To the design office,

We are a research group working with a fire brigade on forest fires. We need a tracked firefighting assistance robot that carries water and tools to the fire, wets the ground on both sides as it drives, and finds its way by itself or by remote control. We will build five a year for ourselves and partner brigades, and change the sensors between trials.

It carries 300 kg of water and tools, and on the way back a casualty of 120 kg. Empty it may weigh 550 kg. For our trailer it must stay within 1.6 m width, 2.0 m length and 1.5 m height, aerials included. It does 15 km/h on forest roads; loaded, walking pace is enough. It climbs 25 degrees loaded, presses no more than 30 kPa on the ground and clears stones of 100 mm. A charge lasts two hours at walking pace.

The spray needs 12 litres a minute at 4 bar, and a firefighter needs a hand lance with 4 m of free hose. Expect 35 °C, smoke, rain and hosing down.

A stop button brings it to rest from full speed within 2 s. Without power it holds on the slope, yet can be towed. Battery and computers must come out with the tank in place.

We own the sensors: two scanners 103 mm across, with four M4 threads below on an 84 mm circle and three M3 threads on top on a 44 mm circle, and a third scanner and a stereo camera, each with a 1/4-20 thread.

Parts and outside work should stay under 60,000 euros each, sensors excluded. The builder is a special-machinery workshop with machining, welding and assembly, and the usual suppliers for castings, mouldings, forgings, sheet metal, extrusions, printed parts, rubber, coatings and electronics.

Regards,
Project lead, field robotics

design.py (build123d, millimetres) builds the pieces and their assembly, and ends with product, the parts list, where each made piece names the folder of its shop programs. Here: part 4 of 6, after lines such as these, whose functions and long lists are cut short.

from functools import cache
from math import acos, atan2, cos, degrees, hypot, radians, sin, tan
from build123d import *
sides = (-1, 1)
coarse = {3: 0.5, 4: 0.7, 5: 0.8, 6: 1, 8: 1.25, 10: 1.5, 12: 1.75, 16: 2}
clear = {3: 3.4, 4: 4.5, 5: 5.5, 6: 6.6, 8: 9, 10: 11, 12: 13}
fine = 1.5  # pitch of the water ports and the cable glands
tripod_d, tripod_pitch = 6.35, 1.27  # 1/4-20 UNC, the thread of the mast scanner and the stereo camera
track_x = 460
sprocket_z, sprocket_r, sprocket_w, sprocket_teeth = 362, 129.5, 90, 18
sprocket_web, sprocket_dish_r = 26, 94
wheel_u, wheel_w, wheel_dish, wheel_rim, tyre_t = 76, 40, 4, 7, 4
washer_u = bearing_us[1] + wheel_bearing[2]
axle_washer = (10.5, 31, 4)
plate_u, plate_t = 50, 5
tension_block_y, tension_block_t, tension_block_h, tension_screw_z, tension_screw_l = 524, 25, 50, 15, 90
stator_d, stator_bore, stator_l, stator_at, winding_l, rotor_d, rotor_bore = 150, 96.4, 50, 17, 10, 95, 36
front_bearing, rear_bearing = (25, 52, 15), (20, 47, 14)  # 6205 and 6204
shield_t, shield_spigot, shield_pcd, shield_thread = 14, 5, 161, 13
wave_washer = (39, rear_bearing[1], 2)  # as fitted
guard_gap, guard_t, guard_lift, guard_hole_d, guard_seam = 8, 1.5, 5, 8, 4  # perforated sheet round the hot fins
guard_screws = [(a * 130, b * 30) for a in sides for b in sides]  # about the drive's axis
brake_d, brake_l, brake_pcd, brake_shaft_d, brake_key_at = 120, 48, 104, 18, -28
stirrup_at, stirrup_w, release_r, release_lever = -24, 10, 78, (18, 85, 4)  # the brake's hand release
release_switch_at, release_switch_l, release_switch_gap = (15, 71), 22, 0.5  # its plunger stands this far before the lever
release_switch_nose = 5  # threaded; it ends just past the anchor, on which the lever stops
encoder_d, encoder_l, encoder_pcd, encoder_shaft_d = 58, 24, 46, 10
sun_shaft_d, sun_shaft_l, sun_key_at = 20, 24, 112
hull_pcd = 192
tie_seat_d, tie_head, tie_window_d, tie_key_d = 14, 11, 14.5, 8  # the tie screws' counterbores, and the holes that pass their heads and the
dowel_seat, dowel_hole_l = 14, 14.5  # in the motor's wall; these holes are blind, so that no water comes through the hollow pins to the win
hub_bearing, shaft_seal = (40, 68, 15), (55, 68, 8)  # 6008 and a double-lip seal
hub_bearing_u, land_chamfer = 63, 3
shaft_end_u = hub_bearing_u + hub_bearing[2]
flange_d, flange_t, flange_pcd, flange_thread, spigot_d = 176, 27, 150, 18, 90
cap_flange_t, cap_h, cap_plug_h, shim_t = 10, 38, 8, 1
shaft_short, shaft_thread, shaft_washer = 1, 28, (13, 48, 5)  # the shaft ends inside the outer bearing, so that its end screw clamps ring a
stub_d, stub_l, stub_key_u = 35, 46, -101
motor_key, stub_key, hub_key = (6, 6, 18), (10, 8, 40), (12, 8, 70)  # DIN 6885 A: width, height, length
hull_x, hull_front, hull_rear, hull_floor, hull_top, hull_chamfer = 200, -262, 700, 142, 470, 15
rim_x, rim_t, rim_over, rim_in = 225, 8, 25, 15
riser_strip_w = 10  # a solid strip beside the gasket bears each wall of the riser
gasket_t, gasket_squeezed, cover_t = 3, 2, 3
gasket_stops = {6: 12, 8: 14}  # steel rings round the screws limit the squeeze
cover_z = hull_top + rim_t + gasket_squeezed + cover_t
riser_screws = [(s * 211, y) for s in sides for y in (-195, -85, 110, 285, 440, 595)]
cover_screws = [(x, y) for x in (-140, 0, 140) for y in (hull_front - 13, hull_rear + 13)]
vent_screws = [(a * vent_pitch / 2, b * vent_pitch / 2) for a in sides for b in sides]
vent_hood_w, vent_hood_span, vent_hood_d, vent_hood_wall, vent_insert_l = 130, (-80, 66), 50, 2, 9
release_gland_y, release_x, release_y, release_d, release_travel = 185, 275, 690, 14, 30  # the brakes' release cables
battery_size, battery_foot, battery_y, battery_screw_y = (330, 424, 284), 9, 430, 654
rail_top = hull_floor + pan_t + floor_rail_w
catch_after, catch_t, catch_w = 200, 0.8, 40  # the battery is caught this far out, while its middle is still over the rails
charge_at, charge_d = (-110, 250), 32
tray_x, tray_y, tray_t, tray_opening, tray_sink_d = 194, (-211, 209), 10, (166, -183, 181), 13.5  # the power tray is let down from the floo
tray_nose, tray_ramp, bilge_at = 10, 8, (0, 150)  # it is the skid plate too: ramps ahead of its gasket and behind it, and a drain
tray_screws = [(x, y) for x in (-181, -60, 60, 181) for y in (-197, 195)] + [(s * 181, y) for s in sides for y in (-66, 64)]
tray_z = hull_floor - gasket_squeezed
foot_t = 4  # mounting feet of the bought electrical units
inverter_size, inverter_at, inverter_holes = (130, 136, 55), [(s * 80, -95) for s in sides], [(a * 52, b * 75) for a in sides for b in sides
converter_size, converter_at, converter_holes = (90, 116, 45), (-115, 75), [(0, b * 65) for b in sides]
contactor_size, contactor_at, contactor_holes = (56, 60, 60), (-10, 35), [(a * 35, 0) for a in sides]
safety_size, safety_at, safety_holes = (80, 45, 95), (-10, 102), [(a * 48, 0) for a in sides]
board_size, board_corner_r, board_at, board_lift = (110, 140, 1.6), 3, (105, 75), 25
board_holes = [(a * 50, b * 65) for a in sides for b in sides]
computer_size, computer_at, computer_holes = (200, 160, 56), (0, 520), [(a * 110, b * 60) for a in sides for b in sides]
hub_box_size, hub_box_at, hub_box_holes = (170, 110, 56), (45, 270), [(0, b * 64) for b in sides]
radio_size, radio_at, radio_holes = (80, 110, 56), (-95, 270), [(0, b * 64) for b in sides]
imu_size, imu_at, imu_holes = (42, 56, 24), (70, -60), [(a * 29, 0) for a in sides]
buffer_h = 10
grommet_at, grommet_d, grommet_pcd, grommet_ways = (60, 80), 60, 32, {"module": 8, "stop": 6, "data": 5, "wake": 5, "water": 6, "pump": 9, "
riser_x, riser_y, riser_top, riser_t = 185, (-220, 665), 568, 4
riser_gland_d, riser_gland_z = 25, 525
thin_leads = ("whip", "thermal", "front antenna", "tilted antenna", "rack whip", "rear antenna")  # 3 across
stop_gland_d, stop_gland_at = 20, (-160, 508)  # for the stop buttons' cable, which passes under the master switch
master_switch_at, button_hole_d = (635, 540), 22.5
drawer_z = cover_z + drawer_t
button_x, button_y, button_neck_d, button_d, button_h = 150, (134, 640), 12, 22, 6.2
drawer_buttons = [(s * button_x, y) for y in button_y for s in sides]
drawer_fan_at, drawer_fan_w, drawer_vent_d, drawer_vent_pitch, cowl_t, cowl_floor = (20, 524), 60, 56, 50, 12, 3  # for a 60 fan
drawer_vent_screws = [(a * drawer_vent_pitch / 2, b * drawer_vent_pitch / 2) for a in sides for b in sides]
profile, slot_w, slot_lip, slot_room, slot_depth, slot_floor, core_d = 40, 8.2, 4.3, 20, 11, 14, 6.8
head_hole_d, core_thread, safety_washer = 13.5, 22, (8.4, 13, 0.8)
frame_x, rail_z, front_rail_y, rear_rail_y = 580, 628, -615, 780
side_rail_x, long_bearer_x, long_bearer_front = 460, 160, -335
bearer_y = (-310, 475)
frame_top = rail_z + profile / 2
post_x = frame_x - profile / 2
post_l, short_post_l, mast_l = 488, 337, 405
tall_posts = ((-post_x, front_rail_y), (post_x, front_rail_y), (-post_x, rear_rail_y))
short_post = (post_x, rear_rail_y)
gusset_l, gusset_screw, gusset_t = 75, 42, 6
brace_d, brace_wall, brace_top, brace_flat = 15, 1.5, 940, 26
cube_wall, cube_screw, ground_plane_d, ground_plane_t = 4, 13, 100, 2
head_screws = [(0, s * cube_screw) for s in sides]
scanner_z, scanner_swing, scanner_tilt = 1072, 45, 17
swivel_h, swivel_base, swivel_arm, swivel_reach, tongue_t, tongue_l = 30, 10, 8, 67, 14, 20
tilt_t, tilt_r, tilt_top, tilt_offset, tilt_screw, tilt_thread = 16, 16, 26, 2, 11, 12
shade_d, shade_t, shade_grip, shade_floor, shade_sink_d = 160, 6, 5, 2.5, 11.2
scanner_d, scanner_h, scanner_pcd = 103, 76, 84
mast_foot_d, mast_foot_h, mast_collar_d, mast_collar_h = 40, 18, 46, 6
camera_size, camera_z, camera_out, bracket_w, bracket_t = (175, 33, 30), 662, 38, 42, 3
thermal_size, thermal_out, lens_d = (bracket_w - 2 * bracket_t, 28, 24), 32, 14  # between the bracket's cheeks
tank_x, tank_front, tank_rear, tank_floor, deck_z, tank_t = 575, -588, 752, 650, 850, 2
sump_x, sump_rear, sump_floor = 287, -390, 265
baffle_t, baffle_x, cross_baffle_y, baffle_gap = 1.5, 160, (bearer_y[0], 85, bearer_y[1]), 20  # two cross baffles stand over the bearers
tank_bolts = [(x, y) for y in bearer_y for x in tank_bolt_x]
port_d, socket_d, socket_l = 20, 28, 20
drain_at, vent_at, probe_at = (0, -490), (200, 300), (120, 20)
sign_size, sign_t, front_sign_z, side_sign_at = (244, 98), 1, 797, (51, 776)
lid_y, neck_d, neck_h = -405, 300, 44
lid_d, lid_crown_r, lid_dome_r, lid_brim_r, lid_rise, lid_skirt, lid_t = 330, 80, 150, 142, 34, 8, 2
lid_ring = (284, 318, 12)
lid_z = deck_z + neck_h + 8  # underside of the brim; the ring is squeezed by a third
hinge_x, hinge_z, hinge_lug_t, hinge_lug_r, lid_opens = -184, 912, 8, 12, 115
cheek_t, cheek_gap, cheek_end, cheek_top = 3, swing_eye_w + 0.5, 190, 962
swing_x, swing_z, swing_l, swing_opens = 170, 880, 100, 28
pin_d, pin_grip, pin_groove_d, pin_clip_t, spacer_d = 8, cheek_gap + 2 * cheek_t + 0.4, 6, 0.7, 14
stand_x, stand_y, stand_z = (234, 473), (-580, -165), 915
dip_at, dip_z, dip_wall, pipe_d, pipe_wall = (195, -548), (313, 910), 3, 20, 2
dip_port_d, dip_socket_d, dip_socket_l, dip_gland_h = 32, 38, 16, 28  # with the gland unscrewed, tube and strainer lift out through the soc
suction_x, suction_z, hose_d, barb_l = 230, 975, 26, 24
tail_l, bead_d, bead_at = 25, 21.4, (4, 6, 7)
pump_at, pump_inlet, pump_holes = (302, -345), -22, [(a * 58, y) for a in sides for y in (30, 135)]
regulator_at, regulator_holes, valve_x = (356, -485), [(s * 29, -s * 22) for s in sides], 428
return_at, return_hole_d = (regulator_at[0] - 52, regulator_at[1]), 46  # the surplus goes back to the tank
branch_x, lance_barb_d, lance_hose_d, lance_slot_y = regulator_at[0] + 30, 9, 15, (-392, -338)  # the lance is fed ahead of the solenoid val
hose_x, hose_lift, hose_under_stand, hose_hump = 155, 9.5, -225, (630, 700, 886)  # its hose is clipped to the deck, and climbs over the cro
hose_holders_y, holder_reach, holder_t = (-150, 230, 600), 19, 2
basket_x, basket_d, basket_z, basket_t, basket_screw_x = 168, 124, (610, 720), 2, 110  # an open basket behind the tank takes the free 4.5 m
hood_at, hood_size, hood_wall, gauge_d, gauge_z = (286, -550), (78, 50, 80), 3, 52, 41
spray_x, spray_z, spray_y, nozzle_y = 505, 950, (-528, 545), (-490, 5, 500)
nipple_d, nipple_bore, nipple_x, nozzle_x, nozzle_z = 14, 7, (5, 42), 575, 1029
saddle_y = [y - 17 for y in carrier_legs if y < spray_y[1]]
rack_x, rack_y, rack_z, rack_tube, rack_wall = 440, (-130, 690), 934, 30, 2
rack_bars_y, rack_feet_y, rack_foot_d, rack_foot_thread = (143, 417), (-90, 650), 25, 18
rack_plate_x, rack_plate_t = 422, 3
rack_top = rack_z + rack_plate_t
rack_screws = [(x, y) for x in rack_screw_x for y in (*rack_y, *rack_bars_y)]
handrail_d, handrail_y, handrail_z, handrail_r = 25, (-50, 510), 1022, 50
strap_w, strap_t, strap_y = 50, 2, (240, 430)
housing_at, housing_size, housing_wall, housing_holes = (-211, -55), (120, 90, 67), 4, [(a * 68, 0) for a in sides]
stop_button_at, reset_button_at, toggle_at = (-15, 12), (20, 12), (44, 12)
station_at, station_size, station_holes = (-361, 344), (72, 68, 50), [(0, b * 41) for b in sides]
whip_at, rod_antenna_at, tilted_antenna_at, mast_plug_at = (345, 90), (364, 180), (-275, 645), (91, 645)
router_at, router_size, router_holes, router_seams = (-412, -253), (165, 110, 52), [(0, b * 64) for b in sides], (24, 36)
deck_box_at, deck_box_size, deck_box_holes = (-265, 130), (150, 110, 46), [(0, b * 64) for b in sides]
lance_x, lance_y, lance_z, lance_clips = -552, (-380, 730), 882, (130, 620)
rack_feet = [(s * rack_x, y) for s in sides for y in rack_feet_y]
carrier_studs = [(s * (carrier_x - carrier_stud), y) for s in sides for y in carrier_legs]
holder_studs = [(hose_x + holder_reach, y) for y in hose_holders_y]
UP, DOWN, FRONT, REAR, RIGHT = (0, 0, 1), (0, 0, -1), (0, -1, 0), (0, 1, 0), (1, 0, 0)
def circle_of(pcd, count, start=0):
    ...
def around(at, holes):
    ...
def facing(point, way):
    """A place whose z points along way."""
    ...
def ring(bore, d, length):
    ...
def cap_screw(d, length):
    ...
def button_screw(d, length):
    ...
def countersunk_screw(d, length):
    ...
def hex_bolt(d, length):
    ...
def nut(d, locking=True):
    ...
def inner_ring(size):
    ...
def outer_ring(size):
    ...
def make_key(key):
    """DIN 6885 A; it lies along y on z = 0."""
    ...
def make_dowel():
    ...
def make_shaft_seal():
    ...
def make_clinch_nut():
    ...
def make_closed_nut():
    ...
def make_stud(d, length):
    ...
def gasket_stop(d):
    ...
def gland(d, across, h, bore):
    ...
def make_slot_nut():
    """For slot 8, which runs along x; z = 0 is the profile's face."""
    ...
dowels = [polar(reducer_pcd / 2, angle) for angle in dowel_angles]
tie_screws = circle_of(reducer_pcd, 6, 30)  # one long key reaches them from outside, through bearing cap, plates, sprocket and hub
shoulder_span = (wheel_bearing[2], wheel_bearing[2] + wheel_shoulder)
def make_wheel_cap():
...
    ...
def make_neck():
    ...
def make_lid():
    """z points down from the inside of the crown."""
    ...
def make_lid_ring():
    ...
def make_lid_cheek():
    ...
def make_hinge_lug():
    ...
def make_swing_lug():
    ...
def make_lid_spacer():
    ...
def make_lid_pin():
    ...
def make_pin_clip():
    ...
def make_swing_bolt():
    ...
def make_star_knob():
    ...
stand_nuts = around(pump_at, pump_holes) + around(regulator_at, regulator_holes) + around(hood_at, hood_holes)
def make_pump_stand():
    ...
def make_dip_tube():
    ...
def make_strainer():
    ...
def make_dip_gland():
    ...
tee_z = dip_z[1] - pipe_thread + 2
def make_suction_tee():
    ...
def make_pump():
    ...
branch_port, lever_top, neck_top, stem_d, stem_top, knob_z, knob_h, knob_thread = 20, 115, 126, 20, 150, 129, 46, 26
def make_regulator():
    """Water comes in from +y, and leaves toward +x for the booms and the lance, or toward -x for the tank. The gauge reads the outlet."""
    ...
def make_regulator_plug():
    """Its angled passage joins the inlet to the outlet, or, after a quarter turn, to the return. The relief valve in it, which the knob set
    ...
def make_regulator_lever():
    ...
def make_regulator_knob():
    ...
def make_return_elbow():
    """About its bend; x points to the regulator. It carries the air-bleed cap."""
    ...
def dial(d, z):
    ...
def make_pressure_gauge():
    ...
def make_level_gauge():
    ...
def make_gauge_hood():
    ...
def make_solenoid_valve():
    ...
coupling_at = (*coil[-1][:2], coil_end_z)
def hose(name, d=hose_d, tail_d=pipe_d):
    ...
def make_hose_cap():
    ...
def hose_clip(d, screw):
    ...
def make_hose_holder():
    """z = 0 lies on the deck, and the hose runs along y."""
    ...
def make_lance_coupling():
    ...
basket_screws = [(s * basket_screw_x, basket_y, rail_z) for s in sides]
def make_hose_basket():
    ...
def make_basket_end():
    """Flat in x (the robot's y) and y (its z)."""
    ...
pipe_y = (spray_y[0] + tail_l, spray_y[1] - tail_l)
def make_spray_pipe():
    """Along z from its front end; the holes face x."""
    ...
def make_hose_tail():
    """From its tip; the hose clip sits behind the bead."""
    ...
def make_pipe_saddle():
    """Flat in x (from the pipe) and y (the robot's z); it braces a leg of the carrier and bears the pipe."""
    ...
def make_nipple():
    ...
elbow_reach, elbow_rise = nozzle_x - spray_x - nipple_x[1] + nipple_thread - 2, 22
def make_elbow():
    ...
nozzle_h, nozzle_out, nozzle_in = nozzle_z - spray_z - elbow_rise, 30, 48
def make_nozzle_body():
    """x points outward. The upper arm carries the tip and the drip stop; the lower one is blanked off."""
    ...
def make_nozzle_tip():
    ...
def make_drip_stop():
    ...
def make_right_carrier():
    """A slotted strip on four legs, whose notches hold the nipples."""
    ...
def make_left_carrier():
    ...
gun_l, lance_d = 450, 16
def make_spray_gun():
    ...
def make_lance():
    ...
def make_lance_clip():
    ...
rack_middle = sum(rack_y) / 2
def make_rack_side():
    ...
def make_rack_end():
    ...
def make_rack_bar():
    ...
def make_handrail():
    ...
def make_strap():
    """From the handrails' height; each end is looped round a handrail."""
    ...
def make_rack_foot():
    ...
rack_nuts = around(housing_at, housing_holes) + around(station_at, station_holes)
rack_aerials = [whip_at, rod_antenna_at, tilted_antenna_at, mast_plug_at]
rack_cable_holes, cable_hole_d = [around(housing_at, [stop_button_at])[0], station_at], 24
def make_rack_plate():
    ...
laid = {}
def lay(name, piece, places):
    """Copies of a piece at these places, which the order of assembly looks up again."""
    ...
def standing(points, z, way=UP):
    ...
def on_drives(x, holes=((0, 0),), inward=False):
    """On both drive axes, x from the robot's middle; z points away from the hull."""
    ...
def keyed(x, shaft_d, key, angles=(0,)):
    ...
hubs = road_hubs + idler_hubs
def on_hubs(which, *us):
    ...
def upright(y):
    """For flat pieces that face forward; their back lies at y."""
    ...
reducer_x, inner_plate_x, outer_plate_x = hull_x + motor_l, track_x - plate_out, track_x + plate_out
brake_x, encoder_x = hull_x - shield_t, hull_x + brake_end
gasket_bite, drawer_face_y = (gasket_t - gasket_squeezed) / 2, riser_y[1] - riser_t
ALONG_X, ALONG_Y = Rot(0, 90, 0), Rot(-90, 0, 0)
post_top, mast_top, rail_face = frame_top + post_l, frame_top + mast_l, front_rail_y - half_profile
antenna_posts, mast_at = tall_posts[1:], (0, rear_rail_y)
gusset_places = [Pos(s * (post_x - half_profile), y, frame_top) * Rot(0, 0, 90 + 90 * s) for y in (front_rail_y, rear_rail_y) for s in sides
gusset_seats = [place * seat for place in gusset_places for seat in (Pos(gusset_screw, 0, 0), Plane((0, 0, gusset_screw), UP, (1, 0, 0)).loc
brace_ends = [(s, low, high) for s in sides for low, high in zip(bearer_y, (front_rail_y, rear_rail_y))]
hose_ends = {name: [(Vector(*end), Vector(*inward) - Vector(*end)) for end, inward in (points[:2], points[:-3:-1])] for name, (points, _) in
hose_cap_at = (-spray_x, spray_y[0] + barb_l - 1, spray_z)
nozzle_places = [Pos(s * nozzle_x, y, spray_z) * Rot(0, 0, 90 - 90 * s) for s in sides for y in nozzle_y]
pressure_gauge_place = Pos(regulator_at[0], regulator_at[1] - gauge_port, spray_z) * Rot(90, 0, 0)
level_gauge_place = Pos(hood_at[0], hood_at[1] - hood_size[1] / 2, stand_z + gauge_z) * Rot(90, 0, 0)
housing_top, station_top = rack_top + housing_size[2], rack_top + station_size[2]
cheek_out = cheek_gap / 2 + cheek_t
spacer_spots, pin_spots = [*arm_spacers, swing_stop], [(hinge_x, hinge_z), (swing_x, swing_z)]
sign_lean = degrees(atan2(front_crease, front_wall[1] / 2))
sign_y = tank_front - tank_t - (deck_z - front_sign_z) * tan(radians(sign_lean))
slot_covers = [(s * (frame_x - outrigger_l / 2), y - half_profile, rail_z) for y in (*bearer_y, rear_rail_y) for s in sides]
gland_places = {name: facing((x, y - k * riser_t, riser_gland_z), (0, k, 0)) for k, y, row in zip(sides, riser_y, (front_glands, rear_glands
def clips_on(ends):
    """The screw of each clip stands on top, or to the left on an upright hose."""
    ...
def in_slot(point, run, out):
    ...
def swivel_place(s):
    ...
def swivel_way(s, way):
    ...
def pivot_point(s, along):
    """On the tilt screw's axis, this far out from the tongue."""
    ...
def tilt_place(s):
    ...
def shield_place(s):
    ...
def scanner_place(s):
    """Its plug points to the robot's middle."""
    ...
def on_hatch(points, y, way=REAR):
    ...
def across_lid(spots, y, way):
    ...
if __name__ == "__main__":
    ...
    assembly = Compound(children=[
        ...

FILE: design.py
        *lay("Bearing spacer", make_bearing_spacer(), on_hubs(hubs, wheel_u + shoulder_span[0])),  # Bearing spacer
        *lay("Axle washer", make_axle_washer(), on_hubs(hubs, washer_u)),  # Axle washer
        *lay("Axle screw", button_screw(10, 20), on_hubs(hubs, washer_u + axle_washer[2])),  # Axle screw
        *lay("Wheel cap", make_wheel_cap(), on_hubs(hubs, wheel_u + wheel_w - wheel_dish)),  # Wheel cap

        *lay("Sprocket", make_sprocket(), on_drives(track_x)),  # Sprocket
        *lay("Sprocket hub", make_sprocket_hub(), on_drives(track_x)),  # Sprocket hub
        *lay("Sprocket bush", make_sprocket_bush(), on_drives(track_x + sprocket_web / 2, sprocket_screws, True)),  # Sprocket bush
        *lay("Sprocket washer", ring(13, 24, 2.5), on_drives(track_x + sprocket_web / 2, sprocket_screws)),  # Sprocket washer
        *lay("Sprocket screw", cap_screw(12, 45), on_drives(track_x + sprocket_web / 2 + 2.5, sprocket_screws)),  # Sprocket screw
        *lay("Output shaft", make_output_shaft(), on_drives(track_x)),  # Output shaft
        *lay("Shaft washer", make_shaft_washer(), on_drives(track_x + shaft_end_u)),  # Shaft washer
        *lay("Shaft screw", hex_bolt(12, 30), on_drives(track_x + shaft_end_u + shaft_washer[2])),  # Shaft screw
        *lay("Hub key", make_key(hub_key), keyed(track_x, hub_bearing[0], hub_key)),  # Hub key
        *lay("Stub key", make_key(stub_key), keyed(track_x + stub_key_u, stub_d, stub_key, (0, 180))),  # Stub key
        *lay("Hub bearing inner", inner_ring(hub_bearing), on_drives(track_x - shaft_end_u) + on_drives(track_x + hub_bearing_u)),  # Hub bearing inner
        *lay("Hub bearing outer", outer_ring(hub_bearing), laid["Hub bearing inner"]),  # Hub bearing outer
        *lay("Shaft seal", make_shaft_seal(), on_drives(track_x - plate_u, inward=True) + on_drives(track_x + plate_u)),  # Shaft seal
        *lay("Bearing flange", make_bearing_flange(), on_drives(inner_plate_x)),  # Bearing flange
        *lay("Flange screw", button_screw(10, 20), on_drives(inner_plate_x + plate_t, circle_of(flange_pcd, 6))),  # Flange screw
        *lay("Flange dowel", make_dowel(), on_drives(inner_plate_x + plate_t, dowels, True)),  # Flange dowel
        *lay("Bearing shim", make_bearing_shim(), on_drives(outer_plate_x)),  # Bearing shim
        *lay("Bearing cap", make_bearing_cap(), on_drives(outer_plate_x + shim_t)),  # Bearing cap
        *lay("Cap plug", make_cap_plug(), on_drives(outer_plate_x + shim_t + cap_h)),  # Cap plug
        *lay("Cap screw", button_screw(10, 30), on_drives(outer_plate_x + shim_t + cap_flange_t, circle_of(flange_pcd, 6))),  # Cap screw
        *lay("Cap nut", nut(10), on_drives(outer_plate_x - plate_t, circle_of(flange_pcd, 6), True)),  # Cap nut
        *lay("Reducer ring", make_reducer_ring(), on_drives(reducer_x)),  # Reducer ring
        *lay("Reducer sun", make_reducer_sun(), on_drives(reducer_x)),  # Reducer sun
        *lay("Reducer carrier", make_reducer_carrier(), on_drives(reducer_x)),  # Reducer carrier
        *lay("Motor housing", make_motor_housing(), on_drives(hull_x)),  # Motor housing
        *lay("Tie screw", cap_screw(8, 110), on_drives(inner_plate_x - tie_head, tie_screws)),  # Tie screw
        *lay("Housing dowel", make_dowel(), on_drives(reducer_x - dowel_seat, dowels)),  # Housing dowel
        *lay("Stator", make_stator(), on_drives(hull_x + stator_at)),  # Stator
        *lay("Rotor", ring(rotor_bore, rotor_d, stator_l), on_drives(hull_x + stator_at)),  # Rotor
        *lay("Rotor shaft", make_rotor_shaft(), on_drives(hull_x)),  # Rotor shaft
        *lay("Motor key", make_key(motor_key), keyed(hull_x + sun_key_at, sun_shaft_d, motor_key) + keyed(hull_x + brake_key_at, brake_shaft_d, motor_key)),  # Motor key
        *lay("Front bearing inner", inner_ring(front_bearing), on_drives(hull_x + wall_at)),  # Front bearing inner
        *lay("Front bearing outer", outer_ring(front_bearing), on_drives(hull_x + wall_at)),  # Front bearing outer
        *lay("Rear bearing inner", inner_ring(rear_bearing), on_drives(hull_x + shield_spigot - rear_bearing[2])),  # Rear bearing inner
        *lay("Rear bearing outer", outer_ring(rear_bearing), on_drives(hull_x + shield_spigot - rear_bearing[2])),  # Rear bearing outer
        *lay("Wave washer", ring(*wave_washer), on_drives(hull_x + shield_spigot - rear_bearing[2], inward=True)),  # Wave washer
        *lay("End shield", make_end_shield(), on_drives(hull_x)),  # End shield
        *lay("Shield screw", cap_screw(5, 25), on_drives(brake_x, circle_of(shield_pcd, 6), True)),  # Shield screw
        *lay("Brake body", make_brake_body(), on_drives(brake_x)),  # Brake body
        *lay("Brake disc", make_brake_disc(), on_drives(brake_x)),  # Brake disc
        *lay("Brake screw", cap_screw(6, 60), on_drives(encoder_x, circle_of(brake_pcd, 3), True)),  # Brake screw
        *lay("Release switch", make_release_switch(), on_drives(encoder_x, [release_switch_at], True)),  # Release switch
        *lay("Encoder body", make_encoder_body(), on_drives(encoder_x)),  # Encoder body
        *lay("Encoder disc", make_encoder_disc(), on_drives(encoder_x)),  # Encoder disc
        *lay("Encoder screw", cap_screw(3, 30), on_drives(encoder_x - encoder_l, circle_of(encoder_pcd, 2), True)),  # Encoder screw
        *lay("Drive screw", cap_screw(10, 20), on_drives(pan_x, circle_of(hull_pcd, 8, 22.5), True)),  # Drive screw
        *lay("Motor guard", make_motor_guard(), [Pos(s * hull_x, 0, sprocket_z) * Rot(0, 0, 90 - 90 * s) for s in sides]),  # Motor guard
        *lay("Guard nut", make_closed_nut(), [facing((s * pan_x, y, sprocket_z + z), (-s, 0, 0)) for s in sides for y, z in guard_screws]),  # Guard nut
        *lay("Guard screw", button_screw(6, 12), [facing((s * (hull_x + guard_t), y, sprocket_z + z), (s, 0, 0)) for s in sides for y, z in guard_screws]),  # Guard screw

        *lay("Power tray", make_power_tray(), [Pos(0, 0, tray_z - tray_t)]),  # Power tray
        *lay("Tray gasket", make_tray_gasket(), [Pos(0, 0, tray_z)]),  # Tray gasket
        *lay("Tray stop", gasket_stop(6), standing(tray_screws, tray_z)),  # Tray stop
        *lay("Tray screw", countersunk_screw(6, 20), standing(tray_screws, tray_z - tray_t, DOWN)),  # Tray screw
        *lay("Tray stud", make_stud(5, 22), standing(tray_units, tray_z - tray_t)),  # Tray stud
        *lay("Board stud", make_stud(3, 16), standing(around(board_at, board_holes), tray_z - tray_t)),  # Board stud
        *lay("Inverter", make_inverter(), standing(inverter_at, tray_z)),  # Inverter
        *lay("Converter", make_converter(), standing([converter_at], tray_z)),  # Converter
        *lay("Contactor", make_contactor(), standing([contactor_at], tray_z)),  # Contactor
        *lay("Safety controller", make_safety_controller(), standing([safety_at], tray_z)),  # Safety controller
        *lay("Bilge valve", make_bilge_valve(), standing([bilge_at], tray_z - tray_t)),  # Bilge valve
        *lay("Tray nut", nut(5), standing(tray_units, tray_z + foot_t)),  # Tray nut
        *lay("Board spacer", make_board_spacer(), standing(around(board_at, board_holes), tray_z)),  # Board spacer
        *lay("Controller board", make_controller_board(), standing([board_at], tray_z + board_lift)),  # Controller board
        *lay("Board screw", cap_screw(3, 6), standing(around(board_at, board_holes), tray_z + board_lift + board_size[2])),  # Board screw
        *lay("Battery", make_battery(), [Pos(0, battery_y, rail_top)]),  # Battery
        *lay("Battery catch", make_battery_catch(), [Pos(0, battery_y, rail_top + (battery_size[2] - catch_w) / 2)]),  # Battery catch
        *lay("Battery screw", cap_screw(8, 20), standing(battery_screws, rail_top + battery_foot)),  # Battery screw
        *lay("Hull gasket", make_hull_gasket(), [Pos(0, 0, hull_top + rim_t - gasket_bite)]),  # Hull gasket
        *lay("Cover stop", gasket_stop(8), standing(riser_screws + cover_screws, hull_top + rim_t)),  # Cover stop
        *lay("Riser strip", make_riser_strip(), [Pos(s * (hull_x - rim_in + riser_strip_w / 2), 0, hull_top + rim_t) for s in sides]),  # Riser strip
        *lay("Hull cover", make_hull_cover(), [Pos(0, 0, cover_z - cover_t)]),  # Hull cover
        *lay("Cover screw", button_screw(8, 14), standing(front_cover_screws, cover_z)),  # Cover screw
        *lay("Cable entry", make_cable_entry(), standing([grommet_at], cover_z - cover_t)),  # Cable entry
        *lay("Cover stud", make_stud(5, 16), standing(cover_studs, cover_z - cover_t)),  # Cover stud
        *lay("Inertial unit", case(imu_size, imu_holes, sockets=imu_sockets), standing([imu_at], cover_z)),  # Inertial unit
        *lay("Drawer button", make_drawer_button(), standing(drawer_buttons, cover_z + button_h, DOWN)),  # Drawer button
        *lay("Cover nut", nut(5), standing(around(imu_at, imu_holes), cover_z + foot_t) + standing(drawer_buttons, cover_z + button_h)),  # Cover nut
        *lay("Riser", make_riser(), [Pos()]),  # Riser
        *lay("Riser end", make_riser_end(), [upright(riser_y[0] + 2 * riser_t)]),  # Riser end
        *lay("Riser screw", cap_screw(8, 18), standing(riser_screws, cover_z + riser_t)),  # Riser screw
        *lay("Drawer", make_drawer(), [Pos(0, 0, cover_z)]),  # Drawer
        *lay("Drawer face", make_drawer_face(), [upright(drawer_face_y)]),  # Drawer face
        *lay("Drawer screw", button_screw(8, 16), standing(drawer_screws, drawer_z)),  # Drawer screw
        *lay("Drawer stud", make_stud(5, 16), standing(drawer_studs, cover_z)),  # Drawer stud
        *lay("Buffer stud", make_stud(5, 8), standing(buffer_studs, cover_z)),  # Buffer stud
        *lay("Rubber buffer", make_buffer(), standing(buffer_studs, drawer_z)),  # Rubber buffer
        *lay("Computer", case(computer_size, computer_holes, fins=13, sockets=computer_sockets), standing([computer_at], drawer_z + buffer_h)),  # Computer
        *lay("Sensor hub", case(hub_box_size, hub_box_holes, sockets=hub_sockets), standing([hub_box_at], drawer_z)),  # Sensor hub
        *lay("Radio receiver", case(radio_size, radio_holes, sockets=radio_sockets), standing([radio_at], drawer_z)),  # Radio receiver
        *lay("Drawer nut", nut(5), standing(drawer_studs, drawer_z + foot_t) + standing(buffer_studs, drawer_z + buffer_h + foot_t)),  # Drawer nut
        *lay("Cable gland", gland(riser_gland_d, 30, 28, 9), [place for name, place in gland_places.items() if name not in thin_leads]),  # Cable gland
        *lay("Thin lead gland", gland(riser_gland_d, 30, 28, 3), [gland_places[name] for name in thin_leads]),  # Thin lead gland
        *lay("Stop cable gland", gland(stop_gland_d, 24, 24, grommet_ways["buttons"]), on_hatch([stop_gland_at], drawer_face_y)),  # Stop cable gland
        *lay("Master switch", make_master_switch(), [Plane((-riser_x, *master_switch_at), (0, 1, 1), (-1, 0, 0)).location]),  # Master switch
        *lay("Master switch nut", make_panel_nut(22, 27), [Plane((riser_t - riser_x, *master_switch_at), REAR, RIGHT).location]),  # Master switch nut
        *lay("Tie mount", make_tie_mount(), [Plane(point, FRONT, (-1, 0, 0)).location for point in tie_mounts]),  # Tie mount
        *lay("Drawer fan", make_drawer_fan(), [Pos(drawer_fan_at[0], 0, drawer_fan_at[1]) * upright(drawer_face_y - riser_t)]),  # Drawer fan
        *lay("Drawer cowl", make_drawer_cowl(), [Plane((drawer_fan_at[0], drawer_face_y, drawer_fan_at[1]), RIGHT, REAR).location]),  # Drawer cowl
        *lay("Cowl screw", button_screw(4, 16), on_hatch(around(drawer_fan_at, drawer_vent_screws), drawer_face_y + cowl_floor)),  # Cowl screw

        *lay("Long bearer", make_long_bearer(), [Pos(s * long_bearer_x, long_bearer_front + long_bearer_l / 2, riser_top + half_profile) * ALONG_Y for s in sides]),  # Long bearer
        *lay("Bearer nut", make_slot_nut(), [in_slot((x, y, riser_top), REAR, DOWN) for x, y in bearer_screws] + [in_slot((x, y, riser_top + profile), REAR, UP) for x, _ in seat_screws for y in (*bearer_y, rear_rail_y)]),  # Bearer nut
        *lay("Bearer screw", cap_screw(8, 14), standing(bearer_screws, riser_top - riser_t, DOWN)),  # Bearer screw
        *lay("Front rail", make_front_rail(), [Pos(0, front_rail_y, rail_z) * ALONG_X]),  # Front rail
        *lay("Rear rail", make_rear_rail(), [Pos(0, rear_rail_y, rail_z) * Rot(0, 0, 180) * ALONG_X]),  # Rear rail
        *lay("Side rail", make_side_rail(), [Pos(s * side_rail_x, frame_middle, rail_z) * ALONG_Y for s in sides]),  # Side rail
        *lay("Cross bearer", make_cross_bearer(), [Pos(0, y, rail_z) * ALONG_X for y in bearer_y]),  # Cross bearer
        *lay("Outrigger", make_outrigger(), [Pos(s * (frame_x - outrigger_l / 2), y, rail_z) * ALONG_X for s, y, _ in brace_ends]),  # Outrigger
        *lay("Rail screw", cap_screw(8, 45), [facing((s * side_rail_x, y + k * slot_seat, rail_z), (0, k, 0)) for k, y in zip(sides, (front_rail_y, rear_rail_y)) for s in sides]),  # Rail screw
        *lay("Seat washer", ring(*safety_washer), [Pos(x, y, rail_z + slot_seat) for x, _ in seat_screws for y in (*bearer_y, rear_rail_y)]),  # Seat washer
        *lay("Seat screw", cap_screw(8, 40), [place * Pos(0, 0, safety_washer[2]) for place in laid["Seat washer"]]),  # Seat screw
        *lay("Post", make_post(), standing(tall_posts, frame_top + post_l / 2)),  # Post
        *lay("Short post", make_short_post(), standing([short_post], frame_top + short_post_l / 2)),  # Short post
        *lay("Mast", make_mast(), standing([mast_at], frame_top + mast_l / 2)),  # Mast
        *lay("Post screw", cap_screw(8, 45), standing([*tall_posts, short_post, mast_at], rail_z - slot_seat, DOWN)),  # Post screw
        *lay("Gusset", make_gusset(), gusset_places),  # Gusset
        *lay("Gusset screw", cap_screw(8, 16), [seat * Pos(0, 0, gusset_t) for seat in gusset_seats]),  # Gusset screw
        *lay("Rail nut", make_slot_nut(), gusset_seats[::2] + [in_slot((0, rail_face, rail_z), (1, 0, 0), FRONT)] + [in_slot(point, RIGHT, REAR) for point in basket_screws]),  # Rail nut
        *lay("Post nut", make_slot_nut(), gusset_seats[1::2] + [in_slot((s * frame_x, y, brace_top), UP, (s, 0, 0)) for s, _, y in brace_ends] + [in_slot((s * post_x, rail_face, scanner_z), UP, FRONT) for s in sides]),  # Post nut
        *lay("Brace", make_brace(), [Plane((s * frame_x, low, rail_z), (s, 0, 0), (0, high - low, brace_top - rail_z)).location for s, low, high in brace_ends]),  # Brace
        *lay("Brace washer", ring(*safety_washer), [facing((s * (frame_x + brace_flat_t), y, brace_top), (s, 0, 0)) for s, _, y in brace_ends]),  # Brace washer
        *lay("Brace screw", button_screw(8, 14), [place * Pos(0, 0, safety_washer[2]) for place in laid["Brace washer"]]),  # Brace screw
        *lay("Outrigger screw", cap_screw(8, 160), [facing((s * (frame_x + brace_flat_t), y, rail_z), (s, 0, 0)) for s, y, _ in brace_ends]),  # Outrigger screw
        *lay("End cap", make_end_cap(), [in_slot((s * frame_x, y, rail_z), UP, (s, 0, 0)) for y in (front_rail_y, rear_rail_y) for s in sides] + standing([short_post], frame_top + short_post_l)),  # End cap
        *lay("Slot cover", make_slot_cover(), [in_slot(point, RIGHT, FRONT) for point in slot_covers]),  # Slot cover

        *lay("Swivel block", make_swivel_block(), [swivel_place(s) for s in sides]),  # Swivel block
        *lay("Swivel screw", cap_screw(8, 20), [facing((s * post_x, rail_face - swivel_base, scanner_z), FRONT) for s in sides]),  # Swivel screw
        *lay("Tilt block", make_tilt_block(), [tilt_place(s) * Rot(90, 0, 0) for s in sides]),  # Tilt block
        *lay("Tilt screw", button_screw(8, 30), [facing(pivot_point(s, tilt_t), swivel_way(s, tongue_side)) for s in sides]),  # Tilt screw
        *lay("Lower shield", make_lower_shield(), [shield_place(s) for s in sides]),  # Lower shield
        *lay("Lower shield screw", countersunk_screw(5, 16), [shield_place(s) * Pos(x, y, shade_t) for s in sides for x, y in shade_screws]),  # Lower shield screw
        *lay("Scanner", make_scanner(), [scanner_place(s) for s in sides]),  # Scanner
        *lay("Scanner window", ring(88, scanner_cap_d, corner_window[1] - corner_window[0]), [scanner_place(s) * Pos(0, 0, corner_window[0]) for s in sides]),  # Scanner window
        *lay("Scanner screw", cap_screw(4, 12), [scanner_place(s) * Pos(x, y, -shade_t) * Rot(180, 0, 0) for s in sides for x, y in scanner_screws]),  # Scanner screw
        *lay("Upper shield", make_upper_shield(), [scanner_place(s) * Pos(0, 0, scanner_h) for s in sides]),  # Upper shield
        *lay("Upper shield screw", button_screw(3, 8), [place * Pos(x, y, shade_floor) for place in laid["Upper shield"] for x, y in scanner_top_screws]),  # Upper shield screw
        *lay("Post head", make_post_head(), [Pos(x, y, post_top) * Rot(0, 0, 90) for x, y in antenna_posts] + standing([mast_at], mast_top)),  # Post head
        *lay("Head screw", button_screw(8, 20), [place * Pos(0, 0, cube_wall) for place in laid["Post head"]]),  # Head screw
        *lay("Ground plane", make_ground_plane(), [place * Pos(0, 0, profile) for place in laid["Post head"][:2]]),  # Ground plane
        *lay("Satellite antenna", make_satellite_antenna(), [place * Pos(0, 0, ground_plane_t) for place in laid["Ground plane"]]),  # Satellite antenna
        *lay("Antenna screw", cap_screw(5, 25), [place * Pos(x, y, 9) for place in laid["Satellite antenna"] for x, y in head_screws]),  # Antenna screw
        *lay("Mast foot", make_mast_foot(), standing([mast_at], mast_top + profile)),  # Mast foot
        *lay("Mast foot screw", cap_screw(5, 25), standing(around(mast_at, head_screws), mast_top + profile + mast_foot_seat)),  # Mast foot screw
        *lay("Head nut", nut(5, False), [place * facing((x, y, profile - cube_wall), DOWN) for place in laid["Post head"] for x, y in head_screws]),  # Head nut
        *lay("Mast scanner", make_mast_scanner(), [Pos(*mast_at, mast_top + profile + mast_foot_h) * Rot(0, 0, 90)]),  # Mast scanner
        *lay("Mast scanner window", ring(88, scanner_d - 1, mast_window[1] - mast_window[0]), [laid["Mast scanner"][0] * Pos(0, 0, mast_window[0])]),  # Mast scanner window
        *lay("Camera bracket", make_camera_bracket(), [Pos(0, rail_face, rail_z)]),  # Camera bracket
        *lay("Bracket washer", ring(*safety_washer), [facing((0, rail_face - bracket_t, rail_z), FRONT)]),  # Bracket washer
        *lay("Bracket screw", button_screw(8, 14), [laid["Bracket washer"][0] * Pos(0, 0, safety_washer[2])]),  # Bracket screw
        *lay("Stereo camera", make_stereo_camera(), [Pos(0, rail_face - camera_out, camera_z)]),  # Stereo camera
        *lay("Camera screw", button_screw(tripod_d, 9.5), [facing((0, rail_face - camera_out, camera_z - bracket_t), DOWN)]),  # Camera screw
        *lay("Thermal camera", make_thermal_camera(), [Pos(0, rail_face - thermal_out, rail_z)]),  # Thermal camera
        *lay("Thermal screw", button_screw(4, 10), [facing((s * bracket_w / 2, rail_face - thermal_out, rail_z), (s, 0, 0)) for s in sides]),  # Thermal screw

        *lay("Tank strip", make_tank_strip(), [Pos(0, y, frame_top) for y in bearer_y]),  # Tank strip
        *lay("Tub", make_tub(), [Pos()]),  # Tub
        *lay("Sump", make_sump(), [Pos()]),  # Sump
        *lay("Sump back", make_sump_back(), [upright(sump_rear + tank_t)]),  # Sump back
        *lay("Rear wall", make_rear_wall(), [upright(tank_rear + tank_t)]),  # Rear wall
        *lay("Front wall", make_front_wall(), [Pos(0, 0, (tank_floor + deck_z) / 2) * upright(tank_front)]),  # Front wall
        *lay("Sump front", make_sump_front(), [Pos(0, 0, sump_floor + sump_wall[1] / 2) * upright(tank_front)]),  # Sump front
        *lay("Deck", make_deck(), [Pos(0, 0, tank_inside[1])]),  # Deck
        *lay("Long baffle", make_long_baffle(), [Pos(s * baffle_x - baffle_t / 2, 0, tank_inside[0]) * Plane.YZ.location for s in sides]),  # Long baffle
        *lay("Cross baffle", make_cross_baffle(), [Pos(0, 0, tank_inside[0]) * upright(y + baffle_t / 2) for y in cross_baffle_y]),  # Cross baffle
        *lay("Deck beam", make_deck_beam(), [Pos(0, y, tank_inside[1]) * Rot(0, 0, 90 - 90 * s) * upright(baffle_t / 2) for s in sides for y in rack_feet_y]),  # Deck beam
        *lay("Floor boss", make_floor_boss(), standing(tank_bolts, tank_inside[0])),  # Floor boss
        *lay("Tank washer", ring(10.5, 20, 2), standing(tank_bolts, rail_z - half_profile, DOWN)),  # Tank washer
        *lay("Tank screw", cap_screw(10, 60), standing(tank_bolts, rail_z - half_profile - 2, DOWN)),  # Tank screw
        *lay("Tank socket", make_tank_socket(), standing([drain_at], sump_floor, DOWN) + standing([vent_at, probe_at], deck_z)),  # Tank socket
        *lay("Drain plug", make_drain_plug(), standing([drain_at], sump_floor - socket_l, DOWN)),  # Drain plug
        *lay("Breather", make_breather(), standing([vent_at], deck_z + socket_l)),  # Breather
        *lay("Level probe", make_level_probe(), standing([probe_at], deck_z + socket_l)),  # Level probe
        *lay("Deck stud", make_stud(6, 14), standing(deck_studs, tank_inside[1])),  # Deck stud
        *lay("Sign", make_sign(), [Pos(0, sign_y, front_sign_z) * Rot(90 - sign_lean, 0, 0), Plane((-tank_x, *side_sign_at), FRONT, (-1, 0, 0)).location]),  # Sign

        *lay("Neck", make_neck(), [Pos(0, lid_y, deck_z)]),  # Neck
        *lay("Hinge lug", make_hinge_lug(), [upright(lid_y + hinge_lug_t / 2)]),  # Hinge lug
        *lay("Swing lug", make_swing_lug(), [upright(lid_y - cheek_gap / 2), upright(lid_y + cheek_out)]),  # Swing lug
        *lay("Lid", make_lid(), [Pos(0, lid_y, lid_z + lid_rise) * Rot(180, 0, 0)]),  # Lid
        *lay("Lid ring", make_lid_ring(), [Pos(0, lid_y, lid_z - lid_ring[2])]),  # Lid ring
        *lay("Lid cheek", make_lid_cheek(), [upright(lid_y - cheek_gap / 2), upright(lid_y + cheek_out)]),  # Lid cheek
        *lay("Lid spacer", make_lid_spacer(), across_lid(spacer_spots, -cheek_gap / 2, REAR)),  # Lid spacer
        *lay("Spacer screw", button_screw(6, 25), across_lid(spacer_spots, -cheek_out, FRONT)),  # Spacer screw
        *lay("Spacer nut", nut(6), across_lid(spacer_spots, cheek_out, REAR)),  # Spacer nut
        *lay("Lid pin", make_lid_pin(), across_lid(pin_spots, -pin_grip / 2, REAR)),  # Lid pin
        *lay("Pin clip", make_pin_clip(), [Plane((x, lid_y + pin_grip / 2, z), DOWN, REAR).location for x, z in pin_spots]),  # Pin clip
        *lay("Swing bolt", make_swing_bolt(), [Pos(swing_x, lid_y, swing_z)]),  # Swing bolt
        *lay("Star knob", make_star_knob(), [Pos(swing_x, lid_y, cheek_top)]),  # Star knob

        *lay("Pump stand", make_pump_stand(), [Pos()]),  # Pump stand
        *lay("Stand nut", make_clinch_nut(), standing(stand_nuts, stand_z - tank_t, DOWN)),  # Stand nut
        *lay("Stand screw", cap_screw(5, 10), standing(stand_nuts, stand_z + foot_t)),  # Stand screw

        *lay("Dip socket", make_dip_socket(), standing([dip_at], deck_z)),  # Dip socket
        *lay("Dip gland", make_dip_gland(), standing([dip_at], deck_z + dip_socket_l)),  # Dip gland
        *lay("Dip tube", make_dip_tube(), standing([dip_at], dip_z[0])),  # Dip tube
        *lay("Strainer", make_strainer(), standing([dip_at], dip_z[0])),  # Strainer
        *lay("Suction tee", make_suction_tee(), standing([dip_at], tee_z)),  # Suction tee
        *lay("Pump", make_pump(), standing([pump_at], stand_z)),  # Pump
        *lay("Regulator", make_regulator(), standing([regulator_at], stand_z)),  # Regulator
        *lay("Regulator plug", make_regulator_plug(), standing([regulator_at], stand_z)),  # Regulator plug
        *lay("Regulator lever", make_regulator_lever(), standing([regulator_at], stand_z)),  # Regulator lever
        *lay("Regulator knob", make_regulator_knob(), standing([regulator_at], stand_z + knob_z)),  # Regulator knob
        *lay("Return elbow", make_return_elbow(), standing([return_at], spray_z)),  # Return elbow
        *lay("Pressure gauge", make_pressure_gauge(), [pressure_gauge_place]),  # Pressure gauge
        *lay("Pressure dial", dial(gauge_d - 6, 27), [pressure_gauge_place]),  # Pressure dial
        *lay("Gauge hood", make_gauge_hood(), standing([hood_at], stand_z)),  # Gauge hood
        *lay("Level gauge", make_level_gauge(), [level_gauge_place]),  # Level gauge
        *lay("Level dial", dial(gauge_d - 6, 1), [level_gauge_place]),  # Level dial
        *lay("Gauge nut", ring(gauge_d, gauge_d + 9, 8), [level_gauge_place * Pos(0, 0, -2 * hood_wall - 8)]),  # Gauge nut
        *lay("Solenoid valve", make_solenoid_valve(), [Pos(valve_x, regulator_at[1], spray_z)]),  # Solenoid valve
        *lay("Suction hose", hose("suction"), [Pos()]),  # Suction hose
        *lay("Pressure hose", hose("pressure"), [Pos()]),  # Pressure hose
        *lay("Feed hose", hose("feed"), [Pos()]),  # Feed hose
        *lay("Cross hose", hose("cross"), [Pos()]),  # Cross hose
        *lay("Return hose", hose("return"), [Pos()]),  # Return hose
        *lay("Lance hose", hose("lance", lance_hose_d, lance_barb_d), [Pos()]),  # Lance hose
        *lay("Hose cap", make_hose_cap(), [facing(hose_cap_at, FRONT)]),  # Hose cap
        *lay("Hose clip", hose_clip(hose_d, 8), clips_on([end for name, ends in hose_ends.items() if name != "lance" for end in ends] + [(hose_cap_at, Vector(FRONT))])),  # Hose clip
        *lay("Lance hose clip", hose_clip(lance_hose_d, 6), clips_on(hose_ends["lance"])),  # Lance hose clip
        *lay("Lance coupling", make_lance_coupling(), [Pos(coupling_at) * Pos(0, 0, 1)]),  # Lance coupling
        *lay("Hose holder", make_hose_holder(), [Pos(hose_x, y, deck_z) for y in hose_holders_y]),  # Hose holder
        *lay("Holder nut", nut(6), standing(holder_studs, deck_z + holder_t)),  # Holder nut
        *lay("Hose basket", make_hose_basket(), [Pos()]),  # Hose basket
        *lay("Basket end", make_basket_end(), [Plane.YZ.offset(x).location for x in (-basket_x - basket_t, basket_x)]),  # Basket end
        *lay("Basket screw", button_screw(8, 12), [facing((x, y + basket_t, z), REAR) for x, y, z in basket_screws]),  # Basket screw
        *lay("Spray pipe", make_spray_pipe(), [Plane((s * spray_x, pipe_y[0], spray_z), (s, 0, 0), REAR).location for s in sides]),  # Spray pipe
        *lay("Hose tail", make_hose_tail(), [facing((s * spray_x, y, spray_z), way) for s in sides for y, way in zip(spray_y, (REAR, FRONT))] + standing([return_at], tank_inside[1] + tail_l, DOWN)),  # Hose tail
        *lay("Pipe saddle", make_pipe_saddle(), [Pos(s * spray_x, y, 0) * Rot(0, 0, 90 - 90 * s) * upright(tank_t / 2) for s in sides for y in saddle_y]),  # Pipe saddle
        *lay("Nipple", make_nipple(), [place * Pos(spray_x + nipple_x[0] - nozzle_x, 0, 0) * ALONG_X for place in nozzle_places]),  # Nipple
        *lay("Left carrier", make_left_carrier(), [Pos()]),  # Left carrier
        *lay("Right carrier", make_right_carrier(), [Pos()]),  # Right carrier
        *lay("Carrier nut", nut(6), standing(carrier_studs, deck_z + tank_t)),  # Carrier nut
        *lay("Elbow", make_elbow(), nozzle_places),  # Elbow
        *lay("Nozzle body", make_nozzle_body(), [place * Pos(0, 0, elbow_rise) for place in nozzle_places]),  # Nozzle body
        *lay("Nozzle tip", make_nozzle_tip(), [place * Pos(nozzle_out, 0, nozzle_h) * ALONG_X for place in laid["Nozzle body"]]),  # Nozzle tip
        *lay("Drip stop", make_drip_stop(), [place * Pos(-nozzle_in, 0, nozzle_h) * Rot(0, -90, 0) for place in laid["Nozzle body"]]),  # Drip stop
        *lay("Lance clip", make_lance_clip(), [Pos(lance_x, y, deck_z) for y in lance_clips]),  # Lance clip
        *lay("Spray gun", make_spray_gun(), [Plane((lance_x, lance_y[0], lance_z), UP, REAR).location]),  # Spray gun
        *lay("Lance", make_lance(), [facing((lance_x, lance_y[0] + gun_l, lance_z), REAR)]),  # Lance

        *lay("Router", make_router(), standing([router_at], deck_z)),  # Router
        *lay("Deck box", case(deck_box_size, deck_box_holes, clear[6], sockets=deck_sockets), standing([deck_box_at], deck_z)),  # Deck box
        *lay("Deck nut", nut(6), standing(around(router_at, router_holes) + around(deck_box_at, deck_box_holes), deck_z + foot_t)),  # Deck nut
        *lay("Rack foot", make_rack_foot(), standing(rack_feet, deck_z)),  # Rack foot
        *lay("Rack side", make_rack_side(), [Pos(s * rack_x, rack_middle, rack_z - rack_tube / 2) * Rot(0, 0, -90 * s) for s in sides]),  # Rack side
        *lay("Rack end", make_rack_end(), [Pos(0, y, rack_z - rack_tube / 2) * Rot(0, 0, a) for y, a in zip(rack_y, (180, 0))]),  # Rack end
        *lay("Rack bar", make_rack_bar(), [Pos(0, y, rack_z - rack_tube / 2) for y in rack_bars_y]),  # Rack bar
        *lay("Handrail", make_handrail(), [Pos(s * rack_x, 0, 0) for s in sides]),  # Handrail
        *lay("Strap", make_strap(), [Pos(0, y, handrail_z) for y in strap_y]),  # Strap
        *lay("Rack foot screw", cap_screw(8, 16), standing(rack_feet, rack_z - rack_tube + rack_wall)),  # Rack foot screw
        *lay("Rack plate", make_rack_plate(), [Pos(0, 0, rack_z)]),  # Rack plate
        *lay("Rack screw", button_screw(6, 16), standing(rack_screws, rack_top)),  # Rack screw
        *lay("Rack nut", nut(6), standing(rack_screws, rack_z - rack_wall, DOWN)),  # Rack nut
        *lay("Rack grommet", grommet(cable_hole_d, rack_plate_t), standing(rack_cable_holes, rack_z)),  # Rack grommet
        *lay("Plate nut", make_clinch_nut(), standing(rack_nuts, rack_z, DOWN)),  # Plate nut
        *lay("Plate screw", cap_screw(5, 10), standing(rack_nuts, rack_top + foot_t)),  # Plate screw
        *lay("Sensor housing", make_sensor_housing(), standing([housing_at], rack_top)),  # Sensor housing
        *lay("Visor", make_visor(), [Pos(housing_at[0], 0, rack_top) * upright(housing_at[1] - housing_size[1] / 2)]),  # Visor
        *lay("Stop station", make_stop_station(), standing([station_at], rack_top)),  # Stop station
        *lay("Stop button", make_stop_button(), standing(around(housing_at, [stop_button_at]), housing_top) + standing([station_at], station_top)),  # Stop button
        *lay("Stop button nut", make_panel_nut(22, 27), standing(around(housing_at, [stop_button_at]), housing_top - housing_wall, DOWN)),  # Stop button nut
        *lay("Reset button", make_reset_button(), standing(around(housing_at, [reset_button_at]), housing_top)),  # Reset button
        *lay("Mode switch", make_toggle_switch(), standing(around(housing_at, [toggle_at]), housing_top)),  # Mode switch
        *lay("Switch nut", make_panel_nut(12, 15), standing(around(housing_at, [reset_button_at]), housing_top - housing_wall, DOWN) + laid["Mode switch"]),  # Switch nut
        *lay("Whip antenna", make_whip_antenna(), standing([tall_posts[0]], post_top) + standing([whip_at], rack_top)),  # Whip antenna
        *lay("Rod antenna", make_rod_antenna(), standing([rod_antenna_at], rack_top)),  # Rod antenna
        *lay("Tilted antenna", make_tilted_antenna(), standing([tilted_antenna_at], rack_top)),  # Tilted antenna
        *lay("Deck socket", make_deck_socket(), standing([mast_plug_at], rack_top)),  # Deck socket
        *lay("Antenna nut", nut(8, False), standing(rack_aerials, rack_z, DOWN)),  # Antenna nut
    ])

    # ------------------------------------------------------------ Pieces

    def made(material, finish, *names, **more):
        return {name: {"folder": name.lower().replace(" ", "_"), "material": material, "finish": finish, **more} for name in names}

    def standard(size, *names, **more):
        return {name: {"bought": size, **more} for name in names}

    def unit(name, what, material, finish, grams, *threads, **more):
        return {name: {"bought": what, "material": material, "finish": finish, "grams": grams, **({"threads": list(threads)} if threads else {}), **more}}

    def male(d, start, end, pitch=None):
        return {"male": True, "d": d, "pitch": pitch or coarse[d], "from": list(start), "to": list(end)}

    def female(d, start, end, pitch=None):
        return {**male(d, start, end, pitch), "male": False}

    steel, stainless, alloy, sheet_alloy, extrusion = "mild steel S235", "stainless steel 304", "aluminium 6061-T6", "aluminium 5052-H32", "aluminium 6063-T6"
    black, polished, bright = "#17181a paint", "chrome", "aluminium"
    reducer = "planetary reducer 140, two stages, 16:1, 500 Nm"
    motor = "frameless motor 150 x 50, 100 V 4.4 kW, 0.235 Nm/A, 23 Nm, 33 Nm peak, 4700 rpm, with thermistor"
    brake = "spring-applied brake 24 V 28 W, set to 22 Nm, with hand release"
    encoder = "hollow-shaft sine-cosine encoder 58, 5 V"
    scanner, mast_scanner = "laser scanner 32 lines, 12 V 10 W", "laser scanner 16 lines, 12 V 8 W"
    regulator = "pressure regulator 0 to 6 bar with return to the tank, second outlet and quarter-turn dump lever"
    pressure_gauge, level_gauge = "pressure gauge 52, 0 to 10 bar", "level gauge 52, 12 V, 4 to 20 mA"
    aerial_stud = male(8, (0, 0, 0), (0, 0, -12))
    ball_bearing = "sealed ball bearing 6008-2RS C3, 40 x 68 x 15"
    battery = "lithium battery 100 V 8.8 kWh 250 A on slide strips, with management on CAN, thermistors, insulation monitor, fused outlets, relay, and a 150 A fuse in its service disconnect"
    release = "push-pull control cable with twist-lock T-handle, 30 travel"

    pieces = {
        **made(steel, black, "Hull pan", "Hull rim", "Floor rail", "Battery stop", "Release tab", "Arm lug", "Nose plate", "Cross tube"),
        **made("structural steel S355", black, "Hull side", "Side rib", "Track plate"),
        **made(stainless, "stainless steel", "Bearing shim", "Motor guard"),
        **made("steel C45", "zinc steel", "Axle", "Sprocket hub"),
        **made("alloy steel 42CrMo4", "steel", "Output shaft", "Rotor shaft"),
        **made(steel, "zinc steel", "Sleeve", "Bearing spacer", "Axle washer", "Shaft washer", "Tension yoke", "Sprocket bush"),
        **made(steel, "zinc steel", "Tension block", threads=[female(16, (0, -tension_block_t / 2, 0), (0, tension_block_t / 2, 0))]),
        **made(alloy, black, "Track arm", "Axle spacer", "Frame post", "Tie post", "Bearing flange", "Bearing cap", "Motor housing", "End shield"),
        **made("PA6", "#3c3f42 plastic", "Road wheel", "Idler wheel", "Sprocket"),
        **made("acetal (POM)", "#55585b plastic", "Wheel cap", "Drawer button"),
        **made("rubber NR", "black rubber", "Road tyre", "Idler tyre"),
        **made("foam", "black rubber", "Hull gasket", "Hatch gasket", "Tray gasket"),  # closed-cell EPDM sponge
        **made(sheet_alloy, bright, "Hull cover", "Riser", "Riser end", "Drawer", "Drawer face", "Hose basket", "Basket end"),
        **made(sheet_alloy, black, "Battery hatch"),
        **made(sheet_alloy, "#17181a anodised aluminium", "Power tray"),
        **made("FR4", "green plastic", "Controller board"),
        **standard("ISO7380 M4x10", "Hood screw", "Thermal screw"),
        **standard("ISO4762 M4x35", "Fan screw"),
        **standard("ISO7380 M6x12", "Hatch screw", "Guard screw"),
        **standard("ISO7380 M4x16", "Cowl screw"),
        **standard("ISO7380 M6x10", "Nose screw"),
        **standard("ISO7380 M8x14", "Cover screw"),
        **standard("ISO7380 M8x16", "Drawer screw"),
        **standard("ISO7380 M8x20", "Block screw"),
        **standard("ISO7380 M10x20", "Axle screw", "Flange screw"),
        **standard("ISO7380 M10x25", "Tie post screw"),
        **standard("ISO7380 M10x30", "Cap screw"),
        **standard("ISO4762 M3x6", "Board screw"),
        **standard("ISO4762 M3x30", "Encoder screw"),
        **standard("STUD M3x16", "Board stud"),
        **standard("STUD M5x8", "Buffer stud"),
        **standard("STUD M5x16", "Socket stud", "Cover stud", "Drawer stud"),
        **standard("STUD M5x22", "Tray stud"),
        **standard("STUD M6x14", "Deck stud", material=stainless, finish="stainless steel"),
        **standard("ISO7040 M5", "Tray nut", "Socket nut", "Cover nut", "Drawer nut"),
        **standard("ISO4762 M5x25", "Shield screw"),
        **standard("ISO4762 M6x60", "Brake screw"),
        **standard("ISO10642 M6x20", "Tray screw"),
        **standard("ISO4762 M8x18", "Riser screw"),
        **standard("ISO4762 M8x20", "Battery screw"),
        **standard("ISO4762 M8x110", "Tie screw"),
        **standard("ISO4017 M12x30", "Shaft screw"),
        **standard("ISO4762 M10x20", "Drive screw"),
        **standard("ISO4762 M12x45", "Sprocket screw"),
        **standard("ISO4762 M12x130", "Arm screw"),
        **standard("ISO4017 M12x70", "Arm bolt"),
        **standard("ISO4017 M16x90", "Tension screw"),
        **standard("ISO4032 M16", "Tension locknut"),
        **standard("ISO7040 M10", "Cap nut"),
        **standard("ISO7040 M12", "Arm nut"),
        **standard("ISO7089 M12", "Sprocket washer"),
        **{k: v for name in ("Flange dowel", "Housing dowel") for k, v in unit(name, "slotted spring pin ISO 8752 12 x 50, heavy duty", "spring steel", "blackened steel", 28).items()},
        **standard("BEARING 6005", "Wheel bearing inner", "Wheel bearing outer"),
        **standard("BEARING 6204", "Rear bearing inner", "Rear bearing outer"),
        **standard("BEARING 6205", "Front bearing inner", "Front bearing outer"),
        **standard("GLAND M12", "Release gland"),
        **{k: v for name, grip in (("Cable gland", "5 to 9"), ("Thin lead gland", "2 to 3"))  # they are laid round leads that have their plugs on
           for k, v in unit(name, f"split cable entry M25 x 1.5 with a slit insert for cables of {grip} mm", "PA6", "black plastic", 18, male(riser_gland_d, (0, 0, 0), (0, 0, -8), fine)).items()},
        **unit("Stop cable gland", "split cable entry M20 x 1.5 with a slit insert for cables of 5 to 7 mm", "PA6", "black plastic", 11, male(stop_gland_d, (0, 0, 0), (0, 0, -8), fine)),
        **unit("Track belt", "corded rubber track 310 wide, 38 tread bars at 71, 57 drive lugs", "rubber NR", "black rubber", 15000),
        **unit("Hub key", "parallel key DIN 6885 A 12 x 8 x 70", "steel C45", "steel", 51),
        **unit("Stub key", "parallel key DIN 6885 A 10 x 8 x 40", "steel C45", "steel", 24),
        **unit("Motor key", "parallel key DIN 6885 A 6 x 6 x 18", "steel C45", "steel", 5),
        **unit("Hub bearing inner", ball_bearing, "bearing steel 100Cr6", "steel", 70),
        **unit("Hub bearing outer", ball_bearing, "bearing steel 100Cr6", "steel", 130),
        **unit("Shaft seal", "double-lip shaft seal 55 x 68 x 8, NBR", "rubber NBR", "black rubber", 18),
        **unit("Cap plug", "sealing end cap 60 x 8, NBR on a steel cup", "rubber NBR", "black rubber", 25),
        **unit("Reducer ring", reducer, "steel", "blackened steel", 4700),
        **unit("Reducer sun", reducer, "steel", "steel", 350),
        **unit("Reducer carrier", reducer, "steel", "steel", 2200),
        **unit("Stator", motor, "steel", "copper", 4600),
        **unit("Rotor", motor, "steel", "steel", 2100),
        **unit("Brake body", brake, "steel", "blackened steel", 2900, *[female(3, (*p, -brake_l), (*p, 9 - brake_l)) for p in circle_of(encoder_pcd, 2)],
               female(8, (*release_switch_at, -brake_l), (*release_switch_at, release_lever[2] - brake_l), 1)),
        **unit("Release switch", "sealed plunger switch M8 x 1, positive-opening contact 24 V 1 A, 18 travel", "stainless steel", "stainless steel", 18, male(8, (0, 0, 0), (0, 0, -release_switch_nose), 1)),
        **unit("Brake disc", brake, "steel", "steel", 250),
        **unit("Release fitting", release, "stainless steel", "stainless steel", 65, male(release_d, (0, 0, 0), (0, 0, -14), fine)),
        **unit("Release handle", release, "PA6-GF30", "#a81c1c plastic", 35),
        **unit("Release nut", "panel nut M14 x 1.5", "stainless steel", "stainless steel", 5, female(release_d, (0, 0, 0), (0, 0, 4), fine)),
        **unit("Encoder body", encoder, "aluminium", "black plastic", 110),
        **unit("Encoder disc", encoder, "aluminium", "steel", 20),
        **unit("Wave washer", "split wave spring that clings in a 47 bore, 3.5 free, 130 N at 2", "spring steel", "blackened steel", 3),
        **unit("Left lamp", "sealed LED lamp 24 V 4 W, left", "PC", "#d9dccf plastic", 30),
        **unit("Right lamp", "sealed LED lamp 24 V 4 W, right", "PC", "#d9dccf plastic", 30),
        **{k: v for name in ("Closed nut", "Guard nut") for k, v in unit(name, "closed-end clinch nut M6", "steel", "zinc steel", 6, female(6, (0, 0, -2.2), (0, 0, 8))).items()},
        **{k: v for name, d in (("Hatch stop", 6), ("Tray stop", 6), ("Cover stop", 8))
           for k, v in unit(name, f"spacer washer DIN 988 {d} x {gasket_stops[d]} x {gasket_squeezed}", "steel", "zinc steel", 1.5).items()},
        **unit("Charge socket", "touch-proof charge socket 120 V 32 A with pilot contact, seal and cap", "PA6-GF30", "black plastic", 90, male(charge_d, (0, 0, 0), (0, 0, -14), fine)),
        **unit("Charge socket nut", "panel nut M32 x 1.5", "PA6-GF30", "black plastic", 6, female(charge_d, (0, 0, 0), (0, 0, 4), fine)),
        **unit("Fan", "sealed fan 120, 24 V 7 W, 180 m3/h", "PBT-GF30 V0", "black plastic", 220),
        **unit("Drawer fan", "sealed fan 60, 24 V 3 W, 50 m3/h, with M4 inserts", "PBT-GF30 V0", "black plastic", 70, *[female(4, (*p, 0), (*p, 12)) for p in drawer_vent_screws]),
        **unit("Vent hood", "hose-proof filter hood for a 120 fan, with M4 inserts", "ASA", "black plastic", 150, *[female(4, (*p, 0), (*p, vent_insert_l)) for p in vent_screws]),
        **unit("Drawer cowl", "louvred filter cowl 60", "ASA", "black plastic", 15),
        **unit("Bilge valve", "one-way drain valve M12 x 1.5", "brass", "brass", 6, male(12, (0, 0, 0), (0, 0, tray_t), fine)),
        **unit("Battery", battery, "aluminium", "#3b4148 paint", 80000),
        **unit("Battery catch", battery, "stainless spring steel 301", "stainless steel", 42, flexible=True),
        **unit("Battery socket", "touch-proof blind-mate battery socket 120 V 250 A, with auxiliary and CAN contacts", "PBT-GF30 V0", "#e8641b plastic", 420),
